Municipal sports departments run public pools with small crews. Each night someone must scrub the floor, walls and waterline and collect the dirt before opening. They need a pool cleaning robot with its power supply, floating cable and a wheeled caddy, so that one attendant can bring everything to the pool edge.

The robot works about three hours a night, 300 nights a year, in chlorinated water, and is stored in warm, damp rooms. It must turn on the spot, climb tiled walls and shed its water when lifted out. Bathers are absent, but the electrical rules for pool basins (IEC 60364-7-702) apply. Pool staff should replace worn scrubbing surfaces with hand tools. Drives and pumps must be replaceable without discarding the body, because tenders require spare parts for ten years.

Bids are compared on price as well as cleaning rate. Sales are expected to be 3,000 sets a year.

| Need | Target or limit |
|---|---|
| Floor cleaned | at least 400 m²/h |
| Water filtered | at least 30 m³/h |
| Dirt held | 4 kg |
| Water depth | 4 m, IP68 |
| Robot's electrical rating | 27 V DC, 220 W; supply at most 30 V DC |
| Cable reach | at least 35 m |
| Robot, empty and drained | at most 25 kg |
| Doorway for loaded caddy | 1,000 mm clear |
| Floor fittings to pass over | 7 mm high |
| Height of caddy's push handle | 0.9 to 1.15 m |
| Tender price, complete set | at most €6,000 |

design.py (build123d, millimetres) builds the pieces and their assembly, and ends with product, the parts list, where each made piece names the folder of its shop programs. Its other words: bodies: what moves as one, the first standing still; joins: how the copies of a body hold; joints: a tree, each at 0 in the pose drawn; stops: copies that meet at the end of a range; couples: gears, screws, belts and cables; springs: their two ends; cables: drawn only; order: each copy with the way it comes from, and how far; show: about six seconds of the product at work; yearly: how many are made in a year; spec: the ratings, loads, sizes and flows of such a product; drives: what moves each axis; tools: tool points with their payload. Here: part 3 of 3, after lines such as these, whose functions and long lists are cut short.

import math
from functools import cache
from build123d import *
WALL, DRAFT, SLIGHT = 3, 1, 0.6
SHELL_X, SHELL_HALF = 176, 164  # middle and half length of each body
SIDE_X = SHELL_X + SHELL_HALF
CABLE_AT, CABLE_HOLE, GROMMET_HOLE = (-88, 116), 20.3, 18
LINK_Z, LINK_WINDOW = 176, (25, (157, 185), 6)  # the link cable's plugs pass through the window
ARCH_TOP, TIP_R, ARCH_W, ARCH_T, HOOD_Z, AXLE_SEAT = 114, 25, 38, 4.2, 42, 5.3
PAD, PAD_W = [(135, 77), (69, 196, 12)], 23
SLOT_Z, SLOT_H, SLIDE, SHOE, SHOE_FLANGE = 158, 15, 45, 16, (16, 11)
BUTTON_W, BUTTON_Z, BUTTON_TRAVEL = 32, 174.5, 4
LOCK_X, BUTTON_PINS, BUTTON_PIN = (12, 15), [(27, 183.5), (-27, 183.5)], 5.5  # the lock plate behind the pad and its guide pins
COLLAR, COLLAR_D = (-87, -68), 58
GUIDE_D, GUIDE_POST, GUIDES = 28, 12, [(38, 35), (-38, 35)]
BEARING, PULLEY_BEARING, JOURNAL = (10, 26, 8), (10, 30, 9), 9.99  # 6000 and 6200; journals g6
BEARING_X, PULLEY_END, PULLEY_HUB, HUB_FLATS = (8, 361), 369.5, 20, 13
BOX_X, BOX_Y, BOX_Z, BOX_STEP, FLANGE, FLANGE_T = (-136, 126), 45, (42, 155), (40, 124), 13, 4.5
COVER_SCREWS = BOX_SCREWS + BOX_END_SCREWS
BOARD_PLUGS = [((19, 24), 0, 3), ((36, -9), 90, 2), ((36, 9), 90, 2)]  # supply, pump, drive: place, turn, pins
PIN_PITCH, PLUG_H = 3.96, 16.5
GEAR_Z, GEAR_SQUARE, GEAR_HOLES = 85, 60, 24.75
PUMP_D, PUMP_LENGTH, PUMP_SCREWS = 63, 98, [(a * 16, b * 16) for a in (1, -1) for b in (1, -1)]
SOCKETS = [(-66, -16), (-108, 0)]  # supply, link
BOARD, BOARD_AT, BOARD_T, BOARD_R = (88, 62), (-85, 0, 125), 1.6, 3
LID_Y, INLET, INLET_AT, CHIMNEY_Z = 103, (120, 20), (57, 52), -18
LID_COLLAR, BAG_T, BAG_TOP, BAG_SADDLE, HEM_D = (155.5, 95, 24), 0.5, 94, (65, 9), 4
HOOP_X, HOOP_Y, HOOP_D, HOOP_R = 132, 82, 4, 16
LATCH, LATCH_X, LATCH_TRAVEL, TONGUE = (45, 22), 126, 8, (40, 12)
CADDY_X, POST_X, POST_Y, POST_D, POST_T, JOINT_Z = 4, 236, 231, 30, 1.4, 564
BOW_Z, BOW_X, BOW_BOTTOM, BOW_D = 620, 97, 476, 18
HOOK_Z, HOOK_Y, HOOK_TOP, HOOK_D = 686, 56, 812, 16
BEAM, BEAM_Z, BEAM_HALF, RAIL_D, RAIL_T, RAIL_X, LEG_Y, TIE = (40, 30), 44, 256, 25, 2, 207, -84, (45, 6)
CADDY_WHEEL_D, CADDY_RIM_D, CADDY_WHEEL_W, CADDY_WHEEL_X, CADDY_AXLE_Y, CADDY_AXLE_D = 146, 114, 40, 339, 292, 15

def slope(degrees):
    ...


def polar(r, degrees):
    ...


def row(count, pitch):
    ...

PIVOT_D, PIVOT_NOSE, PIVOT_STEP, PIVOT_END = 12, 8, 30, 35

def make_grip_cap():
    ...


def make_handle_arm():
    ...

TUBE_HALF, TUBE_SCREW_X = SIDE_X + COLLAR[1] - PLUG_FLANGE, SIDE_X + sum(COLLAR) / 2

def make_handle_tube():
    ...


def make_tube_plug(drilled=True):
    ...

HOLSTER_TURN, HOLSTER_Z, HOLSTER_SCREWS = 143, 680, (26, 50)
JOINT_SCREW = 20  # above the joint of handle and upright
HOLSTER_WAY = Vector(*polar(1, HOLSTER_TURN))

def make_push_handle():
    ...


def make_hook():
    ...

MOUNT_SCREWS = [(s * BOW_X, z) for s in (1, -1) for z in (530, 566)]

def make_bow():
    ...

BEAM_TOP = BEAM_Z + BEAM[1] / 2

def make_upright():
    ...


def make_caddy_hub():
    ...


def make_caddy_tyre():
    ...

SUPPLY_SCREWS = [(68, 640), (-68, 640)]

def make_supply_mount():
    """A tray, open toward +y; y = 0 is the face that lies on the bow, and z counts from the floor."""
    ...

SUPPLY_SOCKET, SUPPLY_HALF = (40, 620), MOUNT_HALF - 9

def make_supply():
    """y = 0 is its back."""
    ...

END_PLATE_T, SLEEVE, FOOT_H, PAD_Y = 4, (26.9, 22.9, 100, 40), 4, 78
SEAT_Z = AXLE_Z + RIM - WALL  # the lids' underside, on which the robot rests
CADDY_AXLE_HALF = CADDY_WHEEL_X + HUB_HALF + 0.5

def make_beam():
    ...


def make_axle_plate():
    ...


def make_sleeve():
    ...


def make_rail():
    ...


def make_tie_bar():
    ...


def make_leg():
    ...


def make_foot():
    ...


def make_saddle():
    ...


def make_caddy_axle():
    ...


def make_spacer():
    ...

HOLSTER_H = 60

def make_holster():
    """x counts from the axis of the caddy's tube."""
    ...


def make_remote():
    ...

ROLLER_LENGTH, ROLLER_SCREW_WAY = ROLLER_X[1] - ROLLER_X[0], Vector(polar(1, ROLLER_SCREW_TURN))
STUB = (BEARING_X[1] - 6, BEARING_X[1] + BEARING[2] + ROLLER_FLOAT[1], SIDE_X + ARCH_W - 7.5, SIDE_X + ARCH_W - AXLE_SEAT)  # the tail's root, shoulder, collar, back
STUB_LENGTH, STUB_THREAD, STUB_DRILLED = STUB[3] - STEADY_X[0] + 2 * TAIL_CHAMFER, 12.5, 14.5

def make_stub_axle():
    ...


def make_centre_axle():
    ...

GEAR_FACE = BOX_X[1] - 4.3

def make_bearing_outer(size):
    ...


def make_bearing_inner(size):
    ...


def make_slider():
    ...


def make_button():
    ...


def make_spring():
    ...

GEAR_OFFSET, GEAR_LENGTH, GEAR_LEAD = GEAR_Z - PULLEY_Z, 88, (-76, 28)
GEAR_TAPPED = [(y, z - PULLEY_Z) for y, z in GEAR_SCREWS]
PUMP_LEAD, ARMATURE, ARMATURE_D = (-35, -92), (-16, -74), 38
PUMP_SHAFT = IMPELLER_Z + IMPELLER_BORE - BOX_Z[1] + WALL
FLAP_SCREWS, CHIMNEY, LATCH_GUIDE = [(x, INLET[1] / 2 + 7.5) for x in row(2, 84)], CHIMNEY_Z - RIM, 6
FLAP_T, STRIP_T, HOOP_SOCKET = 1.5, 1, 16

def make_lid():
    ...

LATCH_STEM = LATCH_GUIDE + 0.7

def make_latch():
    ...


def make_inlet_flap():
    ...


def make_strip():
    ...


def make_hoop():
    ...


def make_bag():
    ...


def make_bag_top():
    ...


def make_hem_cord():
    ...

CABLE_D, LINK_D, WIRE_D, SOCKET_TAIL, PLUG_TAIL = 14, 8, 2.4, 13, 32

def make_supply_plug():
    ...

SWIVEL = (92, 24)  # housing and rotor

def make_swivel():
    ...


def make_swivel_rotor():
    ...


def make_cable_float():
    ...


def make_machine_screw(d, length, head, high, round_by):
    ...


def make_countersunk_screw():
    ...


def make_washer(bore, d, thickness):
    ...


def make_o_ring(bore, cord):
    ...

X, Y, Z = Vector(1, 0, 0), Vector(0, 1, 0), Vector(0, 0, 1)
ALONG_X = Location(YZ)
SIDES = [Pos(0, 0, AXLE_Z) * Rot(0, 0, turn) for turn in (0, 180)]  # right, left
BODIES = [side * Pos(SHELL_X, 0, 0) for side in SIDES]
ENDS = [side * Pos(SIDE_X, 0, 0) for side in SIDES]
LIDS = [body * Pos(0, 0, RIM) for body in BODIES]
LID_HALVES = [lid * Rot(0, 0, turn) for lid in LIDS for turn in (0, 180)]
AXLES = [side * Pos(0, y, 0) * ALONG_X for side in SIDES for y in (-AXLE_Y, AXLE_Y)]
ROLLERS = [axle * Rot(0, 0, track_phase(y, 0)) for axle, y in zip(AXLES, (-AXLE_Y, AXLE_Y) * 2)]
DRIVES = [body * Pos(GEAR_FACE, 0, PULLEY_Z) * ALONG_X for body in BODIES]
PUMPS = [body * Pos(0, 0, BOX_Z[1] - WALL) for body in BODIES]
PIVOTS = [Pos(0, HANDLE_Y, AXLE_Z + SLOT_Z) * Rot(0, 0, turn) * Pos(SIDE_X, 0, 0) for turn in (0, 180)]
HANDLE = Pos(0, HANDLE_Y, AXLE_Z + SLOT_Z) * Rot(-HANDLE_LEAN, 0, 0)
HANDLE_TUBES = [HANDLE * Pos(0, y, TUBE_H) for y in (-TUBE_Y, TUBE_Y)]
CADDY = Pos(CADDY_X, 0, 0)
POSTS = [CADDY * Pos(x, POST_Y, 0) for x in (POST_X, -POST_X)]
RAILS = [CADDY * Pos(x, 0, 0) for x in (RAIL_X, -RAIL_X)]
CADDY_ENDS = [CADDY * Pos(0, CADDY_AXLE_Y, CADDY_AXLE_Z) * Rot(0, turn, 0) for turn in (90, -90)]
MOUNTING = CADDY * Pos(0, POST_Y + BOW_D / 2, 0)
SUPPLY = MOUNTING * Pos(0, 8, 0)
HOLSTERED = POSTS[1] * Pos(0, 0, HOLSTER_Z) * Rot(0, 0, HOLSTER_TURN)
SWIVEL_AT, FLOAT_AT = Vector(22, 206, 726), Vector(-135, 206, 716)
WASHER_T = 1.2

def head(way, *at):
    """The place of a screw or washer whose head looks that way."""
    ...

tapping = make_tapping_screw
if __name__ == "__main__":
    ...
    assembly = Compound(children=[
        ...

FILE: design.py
        *[a * Pos(0, 0, x) * make_bearing_outer(BEARING) for a in AXLES for x in BEARING_X],  # Bearing outer ring
        *[a * Pos(0, 0, x) * make_bearing_inner(BEARING) for a in AXLES for x in BEARING_X],  # Bearing inner ring
        *[a * make_centre_axle() for a in AXLES[:2]],  # Centre axle
        *[a * head(-Z, 0, 0, STUB[3]) * make_stub_axle() for a in AXLES],  # Stub axle
        *[a * Pos(0, 0, SIDE_X + ARCH_W) * make_countersunk_screw() for a in AXLES],  # Axle screw

        *[lid * make_lid() for lid in LIDS],  # Bottom lid
        *[lid * make_bag() for lid in LIDS],  # Filter bag
        *[lid * make_bag_top() for lid in LIDS],  # Bag top
        *[lid * Pos(0, 0, HEM_D / 2) * make_hem_cord() for lid in LIDS],  # Hem cord
        *[h * Pos(0, HOOP_Y, 0) * make_hoop() for h in LID_HALVES],  # Bag hoop
        *[h * Pos(*INLET_AT, CHIMNEY) * make_inlet_flap() for h in LID_HALVES],  # Inlet flap
        *[h * Pos(*INLET_AT, CHIMNEY + FLAP_T) * make_strip() for h in LID_HALVES],  # Flap strip
        *[h * Pos(*INLET_AT, CHIMNEY + FLAP_T + STRIP_T) * Pos(*p) * tapping(3.5, 13) for h in LID_HALVES for p in FLAP_SCREWS],  # Flap screw
        *[h * Pos(LATCH_X, 0, 0) * make_latch() for h in LID_HALVES],  # Latch
        *[h * Pos(LATCH_X, 0, LATCH_GUIDE + 0.1) * make_washer(8.4, 15, 0.5) for h in LID_HALVES],  # Wave washer
        *[h * Pos(LATCH_X, 0, LATCH_STEM) * make_washer(4.3, 15, WASHER_T) for h in LID_HALVES],  # Latch washer
        *[h * Pos(LATCH_X, 0, LATCH_STEM + WASHER_T) * tapping(4.2, 9.5) for h in LID_HALVES],  # Latch screw

        *[e * make_button() for e in ENDS],  # Lock button
        *[e * head(X, 0, *p) * make_spring() for e in ENDS for p in BUTTON_PINS],  # Button spring
        *[p * make_slider() for p in PIVOTS],  # Slider
        *[p * head(X, PIVOT_STEP + 1.8, 0, 0) * make_o_ring(PIVOT_NOSE, 3) for p in PIVOTS],  # Friction ring
        *[p * head(X, PIVOT_END, 0, 0) * make_washer(4.3, 15, WASHER_T) for p in PIVOTS],  # Pivot washer
        *[p * head(X, PIVOT_END + WASHER_T, 0, 0) * tapping(4.2, 13) for p in PIVOTS],  # Pivot screw
        *[HANDLE * Rot(0, 0, turn) * Pos(SIDE_X, 0, 0) * make_handle_arm() for turn in (0, 180)],  # Handle arm
        *[HANDLE * Rot(0, 0, turn) * Pos(SIDE_X, 0, 0) * make_grip_cap() for turn in (0, 180)],  # Grip cap
        *[t * make_handle_tube() for t in HANDLE_TUBES],  # Handle tube
        *[t * Rot(0, 0, turn) * Pos(TUBE_HALF, 0, 0) * ALONG_X * make_tube_plug() for t in HANDLE_TUBES for turn in (0, 180)],  # Tube plug
        *[t * head(-Z, s * TUBE_SCREW_X, 0, 0.1 - COLLAR_D / 2) * tapping(3.5, 16) for t in HANDLE_TUBES for s in (1, -1)],  # Tube screw

        CADDY * Pos(0, POST_Y, BEAM_Z) * make_beam(),  # Beam-1
        *[CADDY * Pos(x, POST_Y, BEAM_Z) * ALONG_X * make_axle_plate() for x in (BEAM_HALF, -BEAM_HALF - END_PLATE_T)],  # Axle plate
        *[p * Pos(0, 0, BEAM_TOP) * make_upright() for p in POSTS],  # Upright
        *[p * Pos(0, 0, JOINT_Z - SLEEVE[3]) * make_sleeve() for p in POSTS],  # Sleeve
        *[r * Pos(0, POST_Y - BEAM[0] / 2, BEAM_Z) * Rot(90, 0, 0) * make_rail() for r in RAILS],  # Rail
        *[r * Pos(0, LEG_Y, FOOT_H) * make_leg() for r in RAILS],  # Leg
        CADDY * Pos(0, LEG_Y + POST_D / 2 + TIE[0] / 2 + 1, BEAM_Z + RAIL_D / 2 + TIE[1] / 2) * make_tie_bar(),  # Tie bar-1
        *[r * p * make_foot() for r in RAILS for p in (Pos(0, LEG_Y, FOOT_H), head(-Z, 0, LEG_Y, SEAT_Z - FOOT_H))],  # Foot
        *[r * Pos(0, PAD_Y, BEAM_Z) * make_saddle() for r in RAILS],  # Saddle
        *[r * Pos(0, PAD_Y, BEAM_Z + RAIL_D / 2 + 4) * tapping(4.2, 13) for r in RAILS],  # Saddle screw
        CADDY_ENDS[0] * make_caddy_axle(),  # Caddy axle-1
        *[e * Pos(0, 0, BEAM_HALF + END_PLATE_T + 0.2) * make_spacer() for e in CADDY_ENDS],  # Spacer
        *[e * Pos(0, 0, CADDY_WHEEL_X) * make_caddy_hub() for e in CADDY_ENDS],  # Caddy hub
        *[e * Pos(0, 0, CADDY_WHEEL_X) * make_caddy_tyre() for e in CADDY_ENDS],  # Caddy tyre
        *[e * Pos(0, 0, CADDY_AXLE_HALF) * make_washer(6.4, 28, 1.6) for e in CADDY_ENDS],  # Wheel washer
        *[e * Pos(0, 0, CADDY_AXLE_HALF + 1.6) * make_machine_screw(6, 12, 10.5, 3.3, 2.6) for e in CADDY_ENDS],  # Wheel screw
        CADDY * Pos(0, POST_Y, JOINT_Z) * make_push_handle(),  # Push handle-1
        *[p * head(-Y, 0, -POST_D / 2, JOINT_Z + JOINT_SCREW) * tapping(4.2, 13) for p in POSTS],  # Handle screw
        CADDY * Pos(0, POST_Y, HOOK_Z) * make_hook(),  # Cable hook-1
        CADDY * Pos(0, POST_Y, BOW_Z) * make_bow(),  # Supply bow-1
        MOUNTING * make_supply_mount(),  # Supply mount-1
        *[MOUNTING * head(Y, x, WALL, z) * tapping(4.2, 13) for x, z in MOUNT_SCREWS],  # Mount screw
        SUPPLY * make_supply(),  # Power supply-1
        *[MOUNTING * head(-Y, x, 0, z) * make_machine_screw(4, 16, 7.6, 2.2, 1.7) for x, z in SUPPLY_SCREWS],  # Supply screw
        SUPPLY * head(-X, -SUPPLY_HALF - 3, *SUPPLY_SOCKET) * make_supply_plug(),  # Supply plug-1
        HOLSTERED * make_holster(),  # Holster-1
        *[HOLSTERED * head(X, POST_D / 2 + 2.54 + (HOLSTER_H + 1 - z) * slope(SLIGHT), 0, z) * tapping(4.2, 9.5) for z in HOLSTER_SCREWS],  # Holster screw
        HOLSTERED * Pos(44.5, 0, WALL) * make_remote(),  # Remote control-1
        head(-X, *SWIVEL_AT) * make_swivel(),  # Swivel-1
        head(-X, *SWIVEL_AT) * make_swivel_rotor(),  # Swivel rotor-1
        head(-X, *FLOAT_AT) * make_cable_float(),  # Cable float-1
    ])


# ---------------------------------------------------------------- the product

YELLOW, BLACK, GREY, WHITE, COAT, BLUE = "#f0a30a plastic", "black plastic", "#8f9396 plastic", "white plastic", "#b4b5b2 paint", "#2f4f8f plastic"
POM, STAINLESS, STEEL = "acetal (POM)", "stainless steel 316", "mild steel S235"
MADE = {
    "Shell": ("ASA", YELLOW), "Outer shell end": ("ASA", YELLOW), "Inner shell end": ("ASA", YELLOW), "Right side plate": ("ASA", YELLOW), "Left side plate": ("ASA", YELLOW),
    "Joiner": ("PP-GF30", BLACK), "Centre catch": ("PP-GF30", BLACK), "Grille": ("ASA", BLACK), "Duct": ("ABS", BLACK), "Trim float": ("foam", "white foam"), "Drain flap": ("TPE", GREY), "Skirt flap": ("TPE", GREY),
    "Motor box": ("PP-GF30", BLACK), "Gasket": ("rubber NBR", "black rubber"), "Box cover": ("PP-GF30", BLACK), "Impeller": ("PP-GF30", "#efe3b8 plastic"), "Board": ("FR4", "green paint"), "Screen": ("PP", GREY),
    "Cable clamp": ("PP-GF30", BLACK),
    "Drive pulley": (POM, WHITE), "Drive hub": (STAINLESS, "stainless steel"), "Guide sleeve": (STAINLESS, "stainless steel"), "Guide wheel": (POM, WHITE), "Track": ("TPU", "#a9adb2 plastic"), "Roller tube": ("PVC", GREY), "End wheel": (POM, "#c4c7c6 plastic"), "Track wheel": (POM, WHITE),
    "Track flange": (POM, "#c4c7c6 plastic"), "Brush": ("TPE", GREY), "End brush": ("TPE", GREY), "Climbing ring": ("foam", "white foam"), "Centre axle": (STAINLESS, "stainless steel"), "Stub axle": (STAINLESS, "stainless steel"),
    "Bottom lid": ("ABS", WHITE), "Filter bag": ("fabric", "white fabric"), "Bag top": ("fabric", "white fabric"), "Bag hoop": (STAINLESS, "stainless steel"), "Inlet flap": ("rubber EPDM", GREY), "Flap strip": (STAINLESS, "stainless steel"), "Latch": (POM, "#f2cf1d plastic"),
    "Lock button": (POM, BLACK), "Button spring": ("stainless steel 304", "stainless steel"), "Slider": (POM, BLACK), "Handle arm": ("PP-GF30", BLACK), "Grip cap": ("PP-GF30", BLACK), "Handle tube": ("PVC", BLACK), "Tube plug": ("PVC", BLACK),
    "Beam": (STEEL, COAT), "Axle plate": (STEEL, COAT), "Upright": (STEEL, COAT), "Sleeve": (STEEL, COAT), "Rail": (STEEL, COAT), "Leg": (STEEL, COAT), "Tie bar": (STEEL, COAT), "Caddy axle": ("stainless steel 304", COAT),
    "Push handle": (STEEL, COAT), "Cable hook": (STEEL, COAT), "Supply bow": (STEEL, COAT), "Foot": ("rubber EPDM", "black rubber"), "Saddle": ("rubber EPDM", "black rubber"), "Spacer": ("PVC", BLACK),
    "Caddy hub": ("PP", "#e8b412 plastic"), "Caddy tyre": ("rubber EPDM", "black rubber"), "Supply mount": ("ASA", "#9c9d98 plastic"), "Holster": ("ASA", BLACK),
}

FASTENERS = {  # all A4 stainless; the screws with machine threads have a locking patch
    "TAPPING 4.2x16": ["Plate screw", "Catch screw", "Screen screw", "Unit screw", "Clamp screw"], "TAPPING 4.2x13": ["Joiner screw", "Pivot screw", "Saddle screw", "Handle screw", "Mount screw"],
    "TAPPING 4.2x9.5": ["Latch screw", "Holster screw"], "TAPPING 3.5x13": ["Cover screw", "Flap screw"], "TAPPING 3.5x16": ["Tube screw"], "TAPPING 2.9x13": ["Grille screw"], "TAPPING 2.9x9.5": ["Board screw", "Roller screw"],
    "ISO4762 M4x12": ["Impeller screw"], "ISO10642 M6x16": ["Axle screw"], "ISO7380 M6x12": ["Wheel screw"], "ISO7380 M4x16": ["Supply screw"],
    "wave spring washer 8.4 x 15 x 0.2, free height 1.5, 20 N/mm": ["Wave washer"], "wide washer 4.3 x 15 x 1.2": ["Latch washer", "Pivot washer"], "wide washer 6.4 x 28 x 1.6": ["Wheel washer"],
}
GEARMOTOR = "brushed DC motor 27 V 25 W with 36:1 spur gearhead, 72 rpm, 60 mm flange, stainless shaft"
PUMP_MOTOR = "brushed DC motor 27 V 70 W, 2800 rpm, 63 mm, stainless shaft, with thermal cut-out"
WET_BEARING = "ball bearing {}, rings and balls of stainless steel 316, PTFE cage, open, runs in water without grease"
SWIVEL_UNIT = "in-line cable swivel with slip ring, 3 x 15 A, IP68, with glands for 14 mm cable"


def thread(d, pitch, start, end, male=False):
    return {"male": male, "d": d, "pitch": pitch, "from": list(start), "to": list(end)}


def upright_thread(d, pitch, start, end, male=False, at=(0, 0)):
    return thread(d, pitch, (*at, start), (*at, end), male)


def bought(name, material, finish, grams, *threads):
    return {"bought": name, "material": material, "finish": finish, "grams": grams, **({"threads": list(threads)} if threads else {})}


PIECES = {name: {"folder": name.lower().replace(" ", "_"), "material": material, "finish": finish} for name, (material, finish) in MADE.items()}
PIECES["Stub axle"]["threads"] = [upright_thread(6, 1, 0, STUB_THREAD)]
PIECES |= {name: {"bought": size, "material": STAINLESS, "finish": "stainless steel"} for size, names in FASTENERS.items() for name in names}
PIECES |= {
    "Motor screw": bought("flanged button head screw M4 x 12, A4", STAINLESS, "stainless steel", 1.7, upright_thread(4, 0.7, 0, -12, True)),
    "Screw seal": {"bought": "ORING 4x1.5", "material": "rubber EPDM"},
    "Hem cord": bought("elastic cord 4 mm, joined to a ring", "rubber EPDM", "white fabric", 12),
    "Track cord": bought("endless woven polyester tension band 20 x 0.5 x 1000", "fabric", "white fabric", 9),
    "Bearing outer ring": bought(WET_BEARING.format("6000, 10 x 26 x 8"), STAINLESS, "stainless steel", 13),
    "Bearing inner ring": bought(WET_BEARING.format("6000, 10 x 26 x 8"), STAINLESS, "stainless steel", 6),
    "Pulley bearing outer ring": bought(WET_BEARING.format("6200, 10 x 30 x 9"), STAINLESS, "stainless steel", 23),
    "Pulley bearing inner ring": bought(WET_BEARING.format("6200, 10 x 30 x 9"), STAINLESS, "stainless steel", 9),
    "Socket seal": {"bought": "ORING 20x2", "material": "rubber EPDM"},
    "Friction ring": {"bought": "ORING 8x3", "material": "rubber EPDM"},
    "Gearmotor": bought(GEARMOTOR, "steel", "dark grey paint", 1090, *(upright_thread(4, 0.7, 0, -7, at=p) for p in GEAR_TAPPED)),
    "Gearmotor output": bought(GEARMOTOR, STAINLESS, "stainless steel", 20),
    "Pump motor": bought(PUMP_MOTOR, "steel", "dark grey paint", 950, *(upright_thread(4, 0.7, 0, -9, at=p) for p in PUMP_SCREWS)),
    "Pump rotor": bought(PUMP_MOTOR, STAINLESS, "stainless steel", 420, upright_thread(4, 0.7, PUMP_SHAFT, PUMP_SHAFT - 12)),
    "Shaft seal": bought("radial shaft seal 8 x 22 x 7, NBR, greased", "rubber NBR", "black rubber", 4),
    "Supply connector": bought("JST VH header with keyed plug, 3 way, 10 A", "PA6", WHITE, 2),
    "Motor connector": bought("JST VH header with keyed plug, 2 way, 10 A", "PA6", WHITE, 1.5),
    "Desiccant": bought("desiccant sachet 10 g", "fabric", "#c79a5e fabric", 10),
    "Socket": bought("panel socket M20, 3 pole, 15 A, IP68, keyed", "PA6", BLACK, 14, upright_thread(20, 1.5, 0, -SOCKET_TAIL, True), upright_thread(18, 1, 3, 13, True)),
    "Main plug": bought("angled plug, 3 pole, 15 A, IP68, with coupling ring, moulded onto 14 mm cable", "PA6", BLACK, 34, upright_thread(18, 1, 3, 13)),
    "Plug": bought("angled plug, 3 pole, 15 A, IP68, with coupling ring, moulded onto 8 mm cable", "PA6", BLACK, 24, upright_thread(18, 1, 3, 13)),
    "Blanking plug": bought("blanking plug M20 x 1.5, IP68", "PA6", BLACK, 5, upright_thread(20, 1.5, 0, -10, True)),
    "Lock nut": bought("gland lock nut M20 x 1.5", "PA6", BLACK, 2, upright_thread(20, 1.5, 0, 6)),
    "Grommet": bought("cable grommet 14 x 18", "rubber EPDM", "black rubber", 1),
    "Power supply": bought("double-insulated switch-mode power supply 100-250 V AC to 30 V DC 350 W (15 A for 5 s), IP54, with timer, fuse, mains lead, lit on/off button, "
                           "radio receiver for the remote control and LIN data port", "ABS", "#c3c6bd plastic", 2500,
                           *(thread(4, 0.7, (x, 0, z), (x, 12, z)) for x, z in SUPPLY_SCREWS), thread(24, 1.5, (-SUPPLY_HALF - 3, *SUPPLY_SOCKET), (-SUPPLY_HALF - 14, *SUPPLY_SOCKET), True)),
    "Supply plug": bought("cable plug, 3 pole, 15 A, IP67, with coupling ring", "PA6", BLACK, 45, upright_thread(24, 1.5, 0, 11)),
    "Remote control": bought("radio remote control with its cells, paired with the power supply", "ABS", "#d9dad8 plastic", 110),
    "Swivel": bought(SWIVEL_UNIT, POM, "#c9cac8 plastic", 90),
    "Swivel rotor": bought(SWIVEL_UNIT, POM, "#c9cac8 plastic", 25),
    "Cable float": bought("clip-on cable float 40 mm", "foam", BLUE, 8),
}


def nth(name, k=0, each=1):
    """The k-th set of copies of a piece, when a set has so many."""
    return [f"{name}-{k * each + n + 1}" for n in range(each)]


def one(name, k=0):
    return nth(name, k)[0]


def spot(place, *at):
    return list((place * Pos(*at)).position)


def aim(place, way):
    return list(Vector(spot(place, *way)) - place.position)


def put(copies, way=None, travel=30, **words):
    return {"put": [copies] if isinstance(copies, str) else copies, **({} if way is None else {"from": list(way), "travel": travel}), **words}


HANDS, OUT = ("right", "left"), (X, -X)
PLATES = ("Right side plate-1", "Left side plate-1")
ROLLER_NAMES = ("right front roller", "right rear roller", "left rear roller", "left front roller")
GUIDE_NAMES = ("right rear guide", "right front guide", "left front guide", "left rear guide")
LATCH_NAMES = ("right outer latch", "right inner latch", "left outer latch", "left inner latch")
LIFT, LIFT_OFF, LID_DROP = Vector(0, -0.6, 0.8), 300, 140

bodies = {"caddy": [], "sliders": [c for name in ("Slider", "Friction ring", "Pivot washer", "Pivot screw") for c in nth(name, 0, 2)],
          "handle": nth("Handle arm", 0, 2) + nth("Grip cap", 0, 2) + nth("Handle tube", 0, 2) + nth("Tube plug", 0, 4) + nth("Tube screw", 0, 4), "swivel rotor": ["Swivel rotor-1"]}
joints = [
    {"name": "lift off", "type": "slide", "on": "caddy", "moves": "chassis", "at": [0, 0, SEAT_Z], "axis": list(LIFT), "range": [0, LIFT_OFF], "loose": True},
    {"name": "handle slide", "type": "slide", "on": "chassis", "moves": "sliders", "at": spot(PIVOTS[0], PAD_W, 0, 0), "axis": list(Y), "range": [0, 2 * SLIDE],
     "after": {"lift off": LIFT_OFF, **{f"{hand} button": BUTTON_TRAVEL for hand in HANDS}}, "holds_by": ["Lock button-1", "Slider-1"]},
    {"name": "handle pivot", "type": "hinge", "on": "sliders", "moves": "handle", "at": spot(PIVOTS[0], 30, 0, 0), "axis": list(X), "range": [-86, 99],
     "after": {"lift off": LIFT_OFF, "handle slide": SLIDE}, "holds_by": ["Friction ring-1", "Handle arm-1"]},
    {"name": "swivel", "type": "hinge", "on": "caddy", "moves": "swivel rotor", "at": list(SWIVEL_AT), "axis": list(X)},
]
joins, couples, drives, springs, stops, order = [], [], [], [], [], []

for n, name in enumerate(ROLLER_NAMES):
    k, out = n // 2, OUT[n // 2]
    tube, wheel, end, brush_n = (one(piece, n) for piece in ("Roller tube", "Track wheel", "End wheel", "Brush"))
    outer, inner, rings, ends, screws = (nth(piece, n, 2) for piece in ("Bearing outer ring", "Bearing inner ring", "Climbing ring", "End brush", "Roller screw"))
    bodies[name] = [tube, wheel, end, brush_n, one("Track flange", n), *outer, *rings, *ends, *screws]
    joints.append({"name": name, "type": "hinge", "on": "chassis", "moves": name, "at": spot(AXLES[n], 0, 0, SHELL_X), "axis": list(X)})
    couples.append({"follows": name, "drive": f"{HANDS[k]} drive", "between": [wheel, one("Drive pulley", k)], "belt": one("Track", k)})
    joins += [[brush_n, tube, "snap"]] + [[c, tube, "press"] for c in (*ends, wheel, end)] + [[c, seat, "press"] for c, seat in zip(rings, ends)]
    joins += [[outer[0], end, "press"], [outer[1], wheel, "press"]]  # the inner rings slide onto their journals
    order += [{"group": f"{name} end {m + 1}", "steps": [put(ends[m]), put(rings[m], way, 40)]} for m, way in enumerate((out, -out))]
    order.append({"group": name, "steps": [
        put(tube), put(brush_n, in_place="wound"), put(f"@{name} end 1", -out, 60), put(f"@{name} end 2", out, 60), put(end, -out), put(one("Track flange", n), out), put(wheel, out, 40),
        put(screws, aim(ROLLERS[n], ROLLER_SCREW_WAY)), put([outer[0], inner[0]], -out), put([outer[1], inner[1]], out)]})

    guide = GUIDE_NAMES[n]
    bodies[guide] = nth("Guide wheel", n)
    joints.append({"name": guide, "type": "hinge", "on": "chassis", "moves": guide, "at": spot(ENDS[k], ARCH_W / 2, *GUIDES[n % 2]), "axis": list(X)})
    couples.append({"follows": guide, "drive": f"{HANDS[k]} drive", "between": [one("Guide wheel", n), one("Drive pulley", k)], "belt": one("Track", k), "crossed": True})  # it runs on the track's back

    latch = LATCH_NAMES[n]
    bodies[latch] = [one(piece, n) for piece in ("Latch", "Wave washer", "Latch washer", "Latch screw")]
    joints.append({"name": latch, "type": "slide", "on": f"{HANDS[k]} lid", "moves": latch, "at": spot(LID_HALVES[n], LATCH_X, 0, 0), "axis": aim(LID_HALVES[n], -X), "range": [0, LATCH_TRAVEL],
                   "holds_by": [one("Wave washer", n), one("Bottom lid", k)]})
    stops += [{"joint": latch, "at": at, "between": [one("Latch", n), one("Bottom lid", k)]} for at in (0, LATCH_TRAVEL)]
    joins += [[one("Bag hoop", n), one("Bottom lid", k), "glue"], *([one(flap, n), one("Shell", k), "snap"] for flap in ("Drain flap", "Skirt flap"))]

for k, (hand, out) in enumerate(zip(HANDS, OUT)):
    box, shell, lid, board = (one(piece, k) for piece in ("Motor box", "Shell", "Bottom lid", "Board"))
    gearmotor, pump = [one("Gearmotor", k), one("Gearmotor output", k)], [one("Pump motor", k), one("Pump rotor", k)]
    seals, connectors = nth("Shaft seal", k, 4), nth("Supply connector", k) + nth("Motor connector", k, 2)
    pulley, rings = one("Drive pulley", k), [one(f"Pulley bearing {ring} ring", k) for ring in ("outer", "inner")]
    bodies |= {f"{hand} drive": [gearmotor[1], one("Drive hub", k), pulley, rings[0]], f"{hand} impeller": [pump[1], one("Impeller", k), one("Impeller screw", k)],
               f"{hand} button": nth("Lock button", k), f"{hand} caddy wheel": [one("Caddy hub", k), one("Caddy tyre", k)]}
    joints += [
        {"name": f"{hand} drive", "type": "hinge", "on": "chassis", "moves": f"{hand} drive", "at": spot(DRIVES[k], 0, 0, 0), "axis": list(X)},
        {"name": f"{hand} pump", "type": "hinge", "on": "chassis", "moves": f"{hand} impeller", "at": spot(PUMPS[k], 0, 0, 0), "axis": list(Z)},
        {"name": f"{hand} button", "type": "slide", "on": "chassis", "moves": f"{hand} button", "at": spot(ENDS[k], LOCK_X[1], 0, BUTTON_PINS[0][1]), "axis": list(-out), "range": [0, BUTTON_TRAVEL]},
        {"name": f"{hand} lid", "type": "slide", "on": "chassis", "moves": f"{hand} lid", "at": spot(LIDS[k], 0, 0, 0), "axis": list(-Z), "range": [0, LID_DROP], "comes_out": True,
         "after": {"lift off": LIFT_OFF, **{latch: LATCH_TRAVEL for latch in LATCH_NAMES[2 * k:2 * k + 2]}}, "holds_by": [one("Latch", 2 * k), one("Outer shell end", k)]},
        {"name": f"{hand} caddy wheel", "type": "hinge", "on": "caddy", "moves": f"{hand} caddy wheel", "at": spot(CADDY_ENDS[k], 0, 0, CADDY_WHEEL_X), "axis": list(X)},
    ]
    # 72 rpm x 14/21 turns the 100 mm rollers at 48 rpm: 15 m/min. The peaks are what the drivers' current limits let the motors give
    drives += [{"joint": f"{hand} drive", "by": gearmotor, "rated": 2.5, "peak": 6, "speed": 432, "brake": False},
               {"joint": f"{hand} pump", "by": pump, "rated": 0.2, "peak": 0.25, "speed": 16800, "brake": False}]
    stops += [{"joint": f"{hand} button", "at": at, "between": [one("Lock button", k), c]} for at, c in ((0, PLATES[k]), (BUTTON_TRAVEL, one("Outer shell end", k)))]
    springs += [{"copy": c, "from": ["chassis", spot(ENDS[k], 0, *p)], "to": [f"{hand} button", spot(ENDS[k], LOCK_X[0], *p)]} for c, p in zip(nth("Button spring", k, 2), BUTTON_PINS)]
    joins += [[one(end, k), shell, "glue"] for end in ("Outer shell end", "Inner shell end")]  # methacrylate adhesive, 9500 mm2 a seam: under 0.2 MPa when the robot is lifted full of water
    joins += [[c, one("Outer shell end", k), "glue"] for c in nth("Guide sleeve", k, 2)]  # the same adhesive
    joins += [[one("Grip cap", k), one("Handle arm", k), "weld"]]  # ultrasonic
    joins += [[one("Track", k), one("Track cord", k), "overmould"], [one("Bag top", k), one("Filter bag", k), "sew"]]
    joins += [[c, box, "press"] for c in seals] + [[rings[0], pulley, "press"], [one("Friction ring", k), one("Slider", k), "press"]]
    joins += [[c, board, "solder"] for c in connectors]
    joins += [[c, one("Handle tube", k), "glue"] for c in nth("Tube plug", k, 2)] + [[one("Duct", k), shell, "glue"]]  # solvent cement
    joins += [[one("Hem cord", k), one("Filter bag", k), "sew"], [one("Filter bag", k), lid, "press"]]  # the elastic cord is stitched to the bag's edge and draws it round the lid's collar
    joins += [[one("Trim float", k), one("Duct", k), "press"], [one("Desiccant", k), one("Box cover", k), "press"], [one("Centre axle", k), "Joiner-1", "press"],
              [one("Caddy tyre", k), one("Caddy hub", k), "press"], *([c, one("Leg", k), "press"] for c in nth("Foot", k, 2))]
    joins += [[one(a, k), b, "weld"] for a, b in (("Axle plate", "Beam-1"), ("Axle plate", "Caddy axle-1"), ("Upright", "Beam-1"), ("Sleeve", one("Upright", k)), ("Rail", "Beam-1"), ("Rail", "Tie bar-1"), ("Leg", one("Rail", k)))]  # MIG

    washers, screws = nth("Screw seal", k, 8), nth("Motor screw", k, 8)
    ports = ["Socket-1", "Socket-2"] if k == 0 else ["Socket-3", "Blanking plug-1"]
    order += [
        {"group": f"{hand} board", "steps": [put(board), put(connectors, -Z)]},
        {"group": f"{hand} cover", "steps": [put(one("Box cover", k)), put(one("Desiccant", k), Z)]},
        {"group": f"{hand} motor unit", "steps": [
            put(box), put(gearmotor, path=[list(out * -40), list(Z * -90)]), put(washers[:4], out), put(screws[:4], out), put(pump, -Z, 170), put(washers[4:], Z), put(screws[4:], Z),
            put(seals[0], out, 40), put(seals[1], out, 40), put(seals[2], Z, 50), put(seals[3], Z, 50), put(nth("Socket seal", k, 2), Z),
            put(ports, Z), put(nth("Lock nut", k, 2), -Z, 120),
            put(f"@{hand} board", -Z, 100), put(nth("Board screw", k, 4), -Z, 100), put(one("Gasket", k), -Z), put(f"@{hand} cover", -Z), put(nth("Cover screw", k, len(COVER_SCREWS)), -Z),
            put(one("Impeller", k), Z), put(one("Impeller screw", k), Z), *[put("Main plug-1", Z)] * (k == 0), put(one("Plug", k), Z)]},  # the plugs are screwed on in the open, before the unit goes in
        {"group": f"{hand} body", "steps": [
            put(shell), put(one("Duct", k), -Z, 270), put(one("Grille", k), Z), put(nth("Grille screw", k, 2), Z),
            put(one("Trim float", k), -Z, 260), *(put(nth(flap, k, 2)[m], aim(SIDES[k], way)) for flap in ("Drain flap", "Skirt flap") for m, way in enumerate((Y, -Y)))]},
        {"group": f"{hand} track", "steps": [put(one("Track cord", k)), put(one("Track", k), in_place="poured")]},
        {"group": f"{hand} bag", "steps": [put(one("Filter bag", k)), put(one("Bag top", k), Z, 90)]},
        {"group": f"{hand} pulley", "steps": [put(pulley), put(rings, out)]},
        {"group": f"{hand} button", "steps": [put(one("Lock button", k)), put(nth("Button spring", k, 2), -out)]},
        {"group": f"{hand} side plate", "steps": [put(PLATES[k]), put(nth("Stub axle", k, 2), -out), put(nth("Axle screw", k, 2), out), put(one("Slider", k), -out, 50), *[put("Grommet-1", out)] * (k == 0)]},
        {"group": f"{hand} lid", "steps": [
            put(lid), put(nth("Latch", k, 2), -Z), *(put(nth(piece, k, 2), Z) for piece in ("Wave washer", "Latch washer", "Latch screw", "Inlet flap", "Flap strip")),
            put(nth("Flap screw", k, 4), Z), put(nth("Bag hoop", k, 2), Z), put(f"@{hand} bag", Z, 130), put(one("Hem cord", k), in_place="threaded")]},
        {"group": f"{hand} caddy wheel", "steps": [put(one("Caddy hub", k)), put(one("Caddy tyre", k), out, 45)]},
        {"group": f"tube {k + 1}", "steps": [put(one("Handle tube", k)), *(put(c, way) for c, way in zip(nth("Tube plug", k, 2), OUT))]},
    ]

joins += [["Cable hook-1", "Push handle-1", "weld"], ["Supply bow-1", "Push handle-1", "weld"], ["Grommet-1", PLATES[0], "press"], ["Remote control-1", "Holster-1", "rests"]]
stops += [{"joint": "handle slide", "at": at, "between": ["Slider-1", PLATES[0]]} for at in (0, 2 * SLIDE)]

order += [{"group": "cable clamp", "steps": [put("Cable clamp-1"), put("Cable clamp-2", Y), put("Clamp screw-1", -Y), put("Clamp screw-2", Y)]},
          {"group": "left end", "steps": [put("Outer shell end-2"), put("Blanking plug-2", X), put("Lock nut-5", -X)]}]
# The inner ends are screwed to the joiner while they are open; tunnels and outer ends are then cemented on in a jig
chassis = [put("Joiner-1"), put(nth("Centre axle", 0, 2), -X)]
chassis += [step for k, out in enumerate(OUT) for step in (put(one("Inner shell end", k), out), put(nth("Joiner screw", k, 6), out))]
chassis += [put("@right body", X), put("Outer shell end-1", X), put("@left body", -X), put("@left end", -X), put("@cable clamp", path=[list(X * -30), list(Y * 20), list(Z * -180)])]
chassis += [put(nth("Guide sleeve", k, 2), out, 40) for k, out in enumerate(OUT)]
for k, (hand, out) in enumerate(zip(HANDS, OUT)):
    chassis += [
        put(f"@{hand} motor unit", -Z, 250), put(nth("Unit screw", k, 4), -Z, 110), *(put(f"@{name}", out) for name in ROLLER_NAMES[2 * k:2 * k + 2]),
        put(one("Drive hub", k), out), put(f"@{hand} pulley", out), put(nth("Guide wheel", k, 2), out, 40),
        put(f"@{hand} track", in_place="wound"),  # laid on slack; the stub axles draw it tight
        put(f"@{hand} button", out), put(f"@{hand} side plate", out, 70), put(nth("Plate screw", k, 6), -Z, 190),
        put(one("Screen", k), -Z, 80), put(nth("Screen screw", k, 2), -Z)]
chassis += [put("Centre catch-1", -Z), put(nth("Catch screw", 0, 2), -Z), *(put(one("Friction ring", k), out) for k, out in enumerate(OUT))]
chassis += [put("Handle arm-2", -X), put("@tube 1", X), put("@tube 2", X), put("Handle arm-1", X), put(nth("Tube screw", 0, 4), aim(HANDLE, -Z), 15)]
chassis += [put(one(piece, k), out) for k, out in enumerate(OUT) for piece in ("Grip cap", "Pivot washer", "Pivot screw")]
unlatched = {c: aim(half, X * -LATCH_TRAVEL) for half, latch in zip(LID_HALVES, LATCH_NAMES) for c in bodies[latch]}
order += [
    {"group": "chassis", "steps": chassis},
    {"group": "robot", "steps": [put(["@right lid", "@left lid"]), put("@chassis", Z, LID_DROP, aside=unlatched)]},
    {"group": "push handle", "steps": [put("Push handle-1"), put("Supply bow-1", Y), put("Cable hook-1", -Y)]},
    put("Beam-1"), put(nth("Upright", 0, 2), Z), put(nth("Sleeve", 0, 2), Z, 50), put(nth("Rail", 0, 2), -Y), put(nth("Leg", 0, 2), -Y), put("Tie bar-1", Z),
    put("Axle plate-1", X), put("Axle plate-2", -X), put("Caddy axle-1", X, 640),
    put(["Foot-1", "Foot-3"], -Z), put(["Foot-2", "Foot-4"], Z), put(nth("Saddle", 0, 2), Z), put(nth("Saddle screw", 0, 2), Z),
    *(put(c, out, 110) for k, out in enumerate(OUT) for c in (one("Spacer", k), f"@{HANDS[k]} caddy wheel", one("Wheel washer", k), one("Wheel screw", k))),
    put("@push handle", Z, 70), put(nth("Handle screw", 0, 2), -Y), put("Supply mount-1", Y), put(nth("Mount screw", 0, 4), Y), put("Power supply-1", Y, 70), put(nth("Supply screw", 0, 2), -Y),
    put("Holster-1", HOLSTER_WAY), put(nth("Holster screw", 0, 2), HOLSTER_WAY, 50), put("Remote control-1", Z, 70), put("@robot", LIFT, LIFT_OFF),
    put("Supply plug-1", -X), put(["Swivel-1", "Swivel rotor-1"], Y), put("Cable float-1", Y),
]


def members(copy):
    """The copies in a group of the order."""
    if not copy.startswith("@"):
        return [copy]
    return [c for group in order if group.get("group") == copy[1:] for step in group["steps"] for part in step["put"] for c in members(part)]


for body, group in (("right lid", "@right lid"), ("left lid", "@left lid"), ("chassis", "@chassis")):
    bodies[body] = [c for c in members(group) if not any(c in moving for moving in bodies.values())]


def cable(d, finish, place, *points, body="chassis"):
    return {"d": d, "finish": finish, "through": [[body, spot(place, *at), aim(place, Vector(way).normalized())] for at, way in points]}


def coil_point(turn, column, layer, degrees):
    """The coil hangs over the hook's two arms and swings back behind the shells."""
    c, s = polar(1, degrees)
    low, sway = max(-s, 0), math.sin(math.radians(degrees) + 2.1 * turn)
    wide, high, full = (292, 203, 0.6) if s > 0 else (292, 236, 0.8)
    out = 27 * layer + (3 + 9 * low) * (1 + sway) * (0.4 + 0.3 * layer)
    return Vector(CADDY_X + 4 - 20 * (1 - s) + (wide + out) * math.copysign(abs(c) ** full, c), 95 + 16 * column + low * (34 + 12 * layer - 6 * column), 540 + (high + out) * math.copysign(abs(s) ** full, s))


def coil():
    turns = [(c, 0) for c in range(6, -1, -1)] + [(c, 1) for c in range(7)] + [(c, 2) for c in (5, 3, 1, 2, 4, 6, 6)]
    points = []
    for turn, (a, b) in enumerate(zip(turns, turns[1:])):
        def at(step):
            share = min(max((step - 1) / 4, 0), 1)
            return coil_point(turn + share, a[0] + share * (b[0] - a[0]), a[1] + share * (b[1] - a[1]), 195 + 30 * step)
        points += [(at(step), at(step + 0.5) - at(step - 0.5)) for step in range(12)]
    return points


WIRE_BEND, WIRE_Z = 7.4, BOX_Z[1] - SOCKET_TAIL
WIRE_COLOURS = ("red plastic", "black plastic", "white plastic")


def supply_wire(socket, pin):
    """From a socket's tail round the board's edge into its connector."""
    (x, y), (at, _, _), face, level = socket, BOARD_PLUGS[0], BOARD_AT[2] - BOARD_T - PLUG_H, WIRE_Z - WIRE_BEND
    to, edge = BOARD_AT[0] + at[0] + pin, -at[1] - 2 * WIRE_BEND
    if socket == SOCKETS[0]:
        start = [((to, y, WIRE_Z), -Z), ((to, y - WIRE_BEND, level), -Y)]
    else:
        start = [((x, y + pin, WIRE_Z), -Z), ((x + WIRE_BEND, y + pin, level), X), ((to - pin - 14, y + pin, level), X), ((to, y - 14, level), -Y)]
    return [*start, ((to, edge + WIRE_BEND, level), -Y), ((to, edge, level - WIRE_BEND), -Z), ((to, edge, face), -Z), ((to, edge + WIRE_BEND, face - WIRE_BEND), Y), ((to, -at[1], face), Z)]


def jumper(pin):
    """From the terminals of the supply socket to those of the link socket."""
    a, b = (Vector(*p, WIRE_Z) for p in SOCKETS)
    way = (b - a).normalized()
    a, b = (p + way.cross(Z) * pin for p in (a + way * 7, b))
    return [(a, -Z), (a + (way - Z) * WIRE_BEND, way), (b - (way + Z) * WIRE_BEND, way), (b, Z)]


def link_loop():
    """From a link plug to the window. The loop lies beside the motor box, and lets the unit down out of the body with its plug on."""
    (x, y), r, side, turn, low = SOCKETS[1], 27, 86, -50, LINK_Z - 54
    back, high = r - SHELL_HALF, sum(LINK_WINDOW[1]) / 2
    return [((x, y + PLUG_TAIL, LINK_Z), Y), ((x, side - r, LINK_Z), Y), ((x + r, side, LINK_Z), X), ((turn, side, LINK_Z), X), ((turn + r, side, LINK_Z - r), -Z), ((turn, side, low), -X),
            ((back + r, side, low), -X), ((back, side - r * 0.6, low + r * 0.8), (0, -0.6, 0.8)), ((back, r, high), -Y), ((-SHELL_HALF, 0, high), -X)]


def motor_wires(pin):
    """From the board to the pump motor, and under it to the gearmotor."""
    x, face, floor, lead = BOARD_AT[0] + BOARD_PLUGS[1][0][0], BOARD_AT[2] - BOARD_T - PLUG_H, BOX_Z[0] + 6, GEAR_FACE + GEAR_LEAD[0]
    a, b, z = pin - BOARD_PLUGS[1][0][1], pin - BOARD_PLUGS[2][0][1], BOX_Z[1] - WALL + PUMP_LEAD[1]
    return [[((x, a, face), -Z), ((x, a, z + 14), -Z), ((PUMP_LEAD[0], a, z), X)],
            [((x, b, face), -Z), ((x, b, floor + 12), -Z), ((x + 12, b, floor), X), ((lead - 9, b, floor), X), ((lead, b, GEAR_Z - GEAR_LEAD[1]), Z)]]


SUPPLY_PORT, LEAD_BEND = SOCKETS[0], 3 * CABLE_D + 1
LEAD = cable(CABLE_D, BLUE, BODIES[0], ((SUPPLY_PORT[0], SUPPLY_PORT[1] - PLUG_TAIL, LINK_Z), -Y), ((SUPPLY_PORT[0] + LEAD_BEND, SUPPLY_PORT[1] - PLUG_TAIL - LEAD_BEND, LINK_Z), X),
             ((SHELL_HALF - 35, *CABLE_AT), X), ((SHELL_HALF + PAD_W + 8, *CABLE_AT), X))
LEAD["through"] += cable(CABLE_D, BLUE, Pos(), ((425, -35, 255), (0.3, 0.8, 0.6)), ((440, 95, 395), (0, 0.65, 0.75)), ((420, 185, 520), (-0.3, 0.3, 0.9)), ((310, 207, 690), (-0.8, 0, 0.6)), ((200, 207, 724), (-1, 0, 0.1)), body="caddy")["through"]
LEAD["through"] += cable(CABLE_D, BLUE, Pos(), (SWIVEL_AT + X * SWIVEL[1], -X), body="swivel rotor")["through"]
LINK = cable(LINK_D, BLUE, BODIES[0], *link_loop())
LINK["through"] += cable(LINK_D, BLUE, BODIES[1], *((at, -Vector(way)) for at, way in link_loop()[::-1]))["through"]
SUPPLY_END = Vector(spot(SUPPLY, -SUPPLY_HALF - 75, *SUPPLY_SOCKET))
# Supply rails and leads:
#   30 V DC from the power supply, 11.6 A and 15 A for 5 s. The supply's button and timer cut it, and so stop all four motors.
#   Floating cable, 40 m, 2 x 2.5 mm2 and a data core in a foamed jacket (148 g/m, displacing 154), through the swivel to the right motor box.
#     Cleaning takes 6.5 A, which leaves 26.4 V at the robot; all four motors take 8.2 A at their ratings and 13.8 A at their limits.
#     The last length, with the main plug, is threaded out through shell and grommet and wired in the swivel; the clamp takes its pull.
#   Link cable, 3 x 1.5 mm2, 0.9 m, fed from socket to socket in the right box: each board's connector carries 4.1 A, and 6.9 A at most.
#   Each board: 2.5 A slow fuse for the gearmotor's H bridge (1.2 A, limited to 3.3 A) and for 3.3 V at 15 mA to controller and gyroscope;
#     4 A fuse for the pump's bridge (2.9 A, limited to 3.6 A), which the supply can blow beside all other loads.
#   Data: the remote control talks by radio to the supply, and the supply to both boards by LIN, which swings the whole rail and bears the 2 to 4 V lost in the return.
#   The motors have neither brake nor encoder: the board reads their currents. The wires in the boxes are 1.5 mm2.
cables = [
    LEAD,
    cable(CABLE_D, BLUE, Pos(), (SWIVEL_AT - X * SWIVEL[0], -X), (FLOAT_AT + X * 26, -X), (FLOAT_AT - X * 26, -X), ((-245, 206, 702), (-1, 0, -0.45)), ((-322, 198, 590), (-0.2, -0.1, -1)), *coil(),
          ((-345, 208, 530), (0.3, 0.2, -1)), ((-290, 240, 475), (0.7, 0.7, 0)), ((-255, SUPPLY_END.Y, 545), Z), (SUPPLY_END, X), body="caddy"),
    LINK,
    *(cable(WIRE_D, colour, body, *supply_wire(socket, pin)) for body, socket in zip(BODIES, SOCKETS) for pin, colour in zip(row(3, PIN_PITCH), WIRE_COLOURS)),
    *(cable(WIRE_D, colour, BODIES[0], *jumper(pin)) for pin, colour in zip(row(3, PIN_PITCH), WIRE_COLOURS)),
    *(cable(WIRE_D, colour, body, *way) for body in BODIES for pin, colour in zip(row(2, PIN_PITCH), WIRE_COLOURS) for way in motor_wires(pin)),
]


def pumping(turns):
    return {f"{hand} pump": 360 * turns for hand in HANDS}


product = {
    "name": "Twin-body tracked pool cleaning robot on its caddy",
    "yearly": 3000,
    "pieces": PIECES, "bodies": bodies, "joins": joins, "joints": joints, "stops": stops, "couples": couples, "springs": springs, "drives": drives, "cables": cables, "order": order,
    "tools": [{"on": one("Bottom lid", k), "at": spot(LIDS[k], 0, 0, 0), "payload_kg": 2} for k in (0, 1)],
    "show": [
        {"move": {"lift off": LIFT_OFF, "right button": BUTTON_TRAVEL, "left button": BUTTON_TRAVEL}, "seconds": 0.9},
        {"move": {"handle slide": SLIDE, **pumping(1)}, "seconds": 0.5},
        {"move": {"right button": 0, "left button": 0, "right drive": 720, "left drive": 720, **pumping(6)}, "seconds": 1.7, "steady": True},
        {"move": {"right drive": 1080, "left drive": 360, "swivel": 90, **pumping(9)}, "seconds": 0.9, "steady": True},
        {"move": {"right drive": 720, "left drive": 0, "handle pivot": 80, **pumping(12)}, "seconds": 1},
        {"move": {"right drive": 360, "left drive": -360, "handle pivot": 0, **pumping(15)}, "seconds": 1},
    ],
    "spec": {"grams": 31000, "volts": 27, "watts": 220, "ip": 68},
}
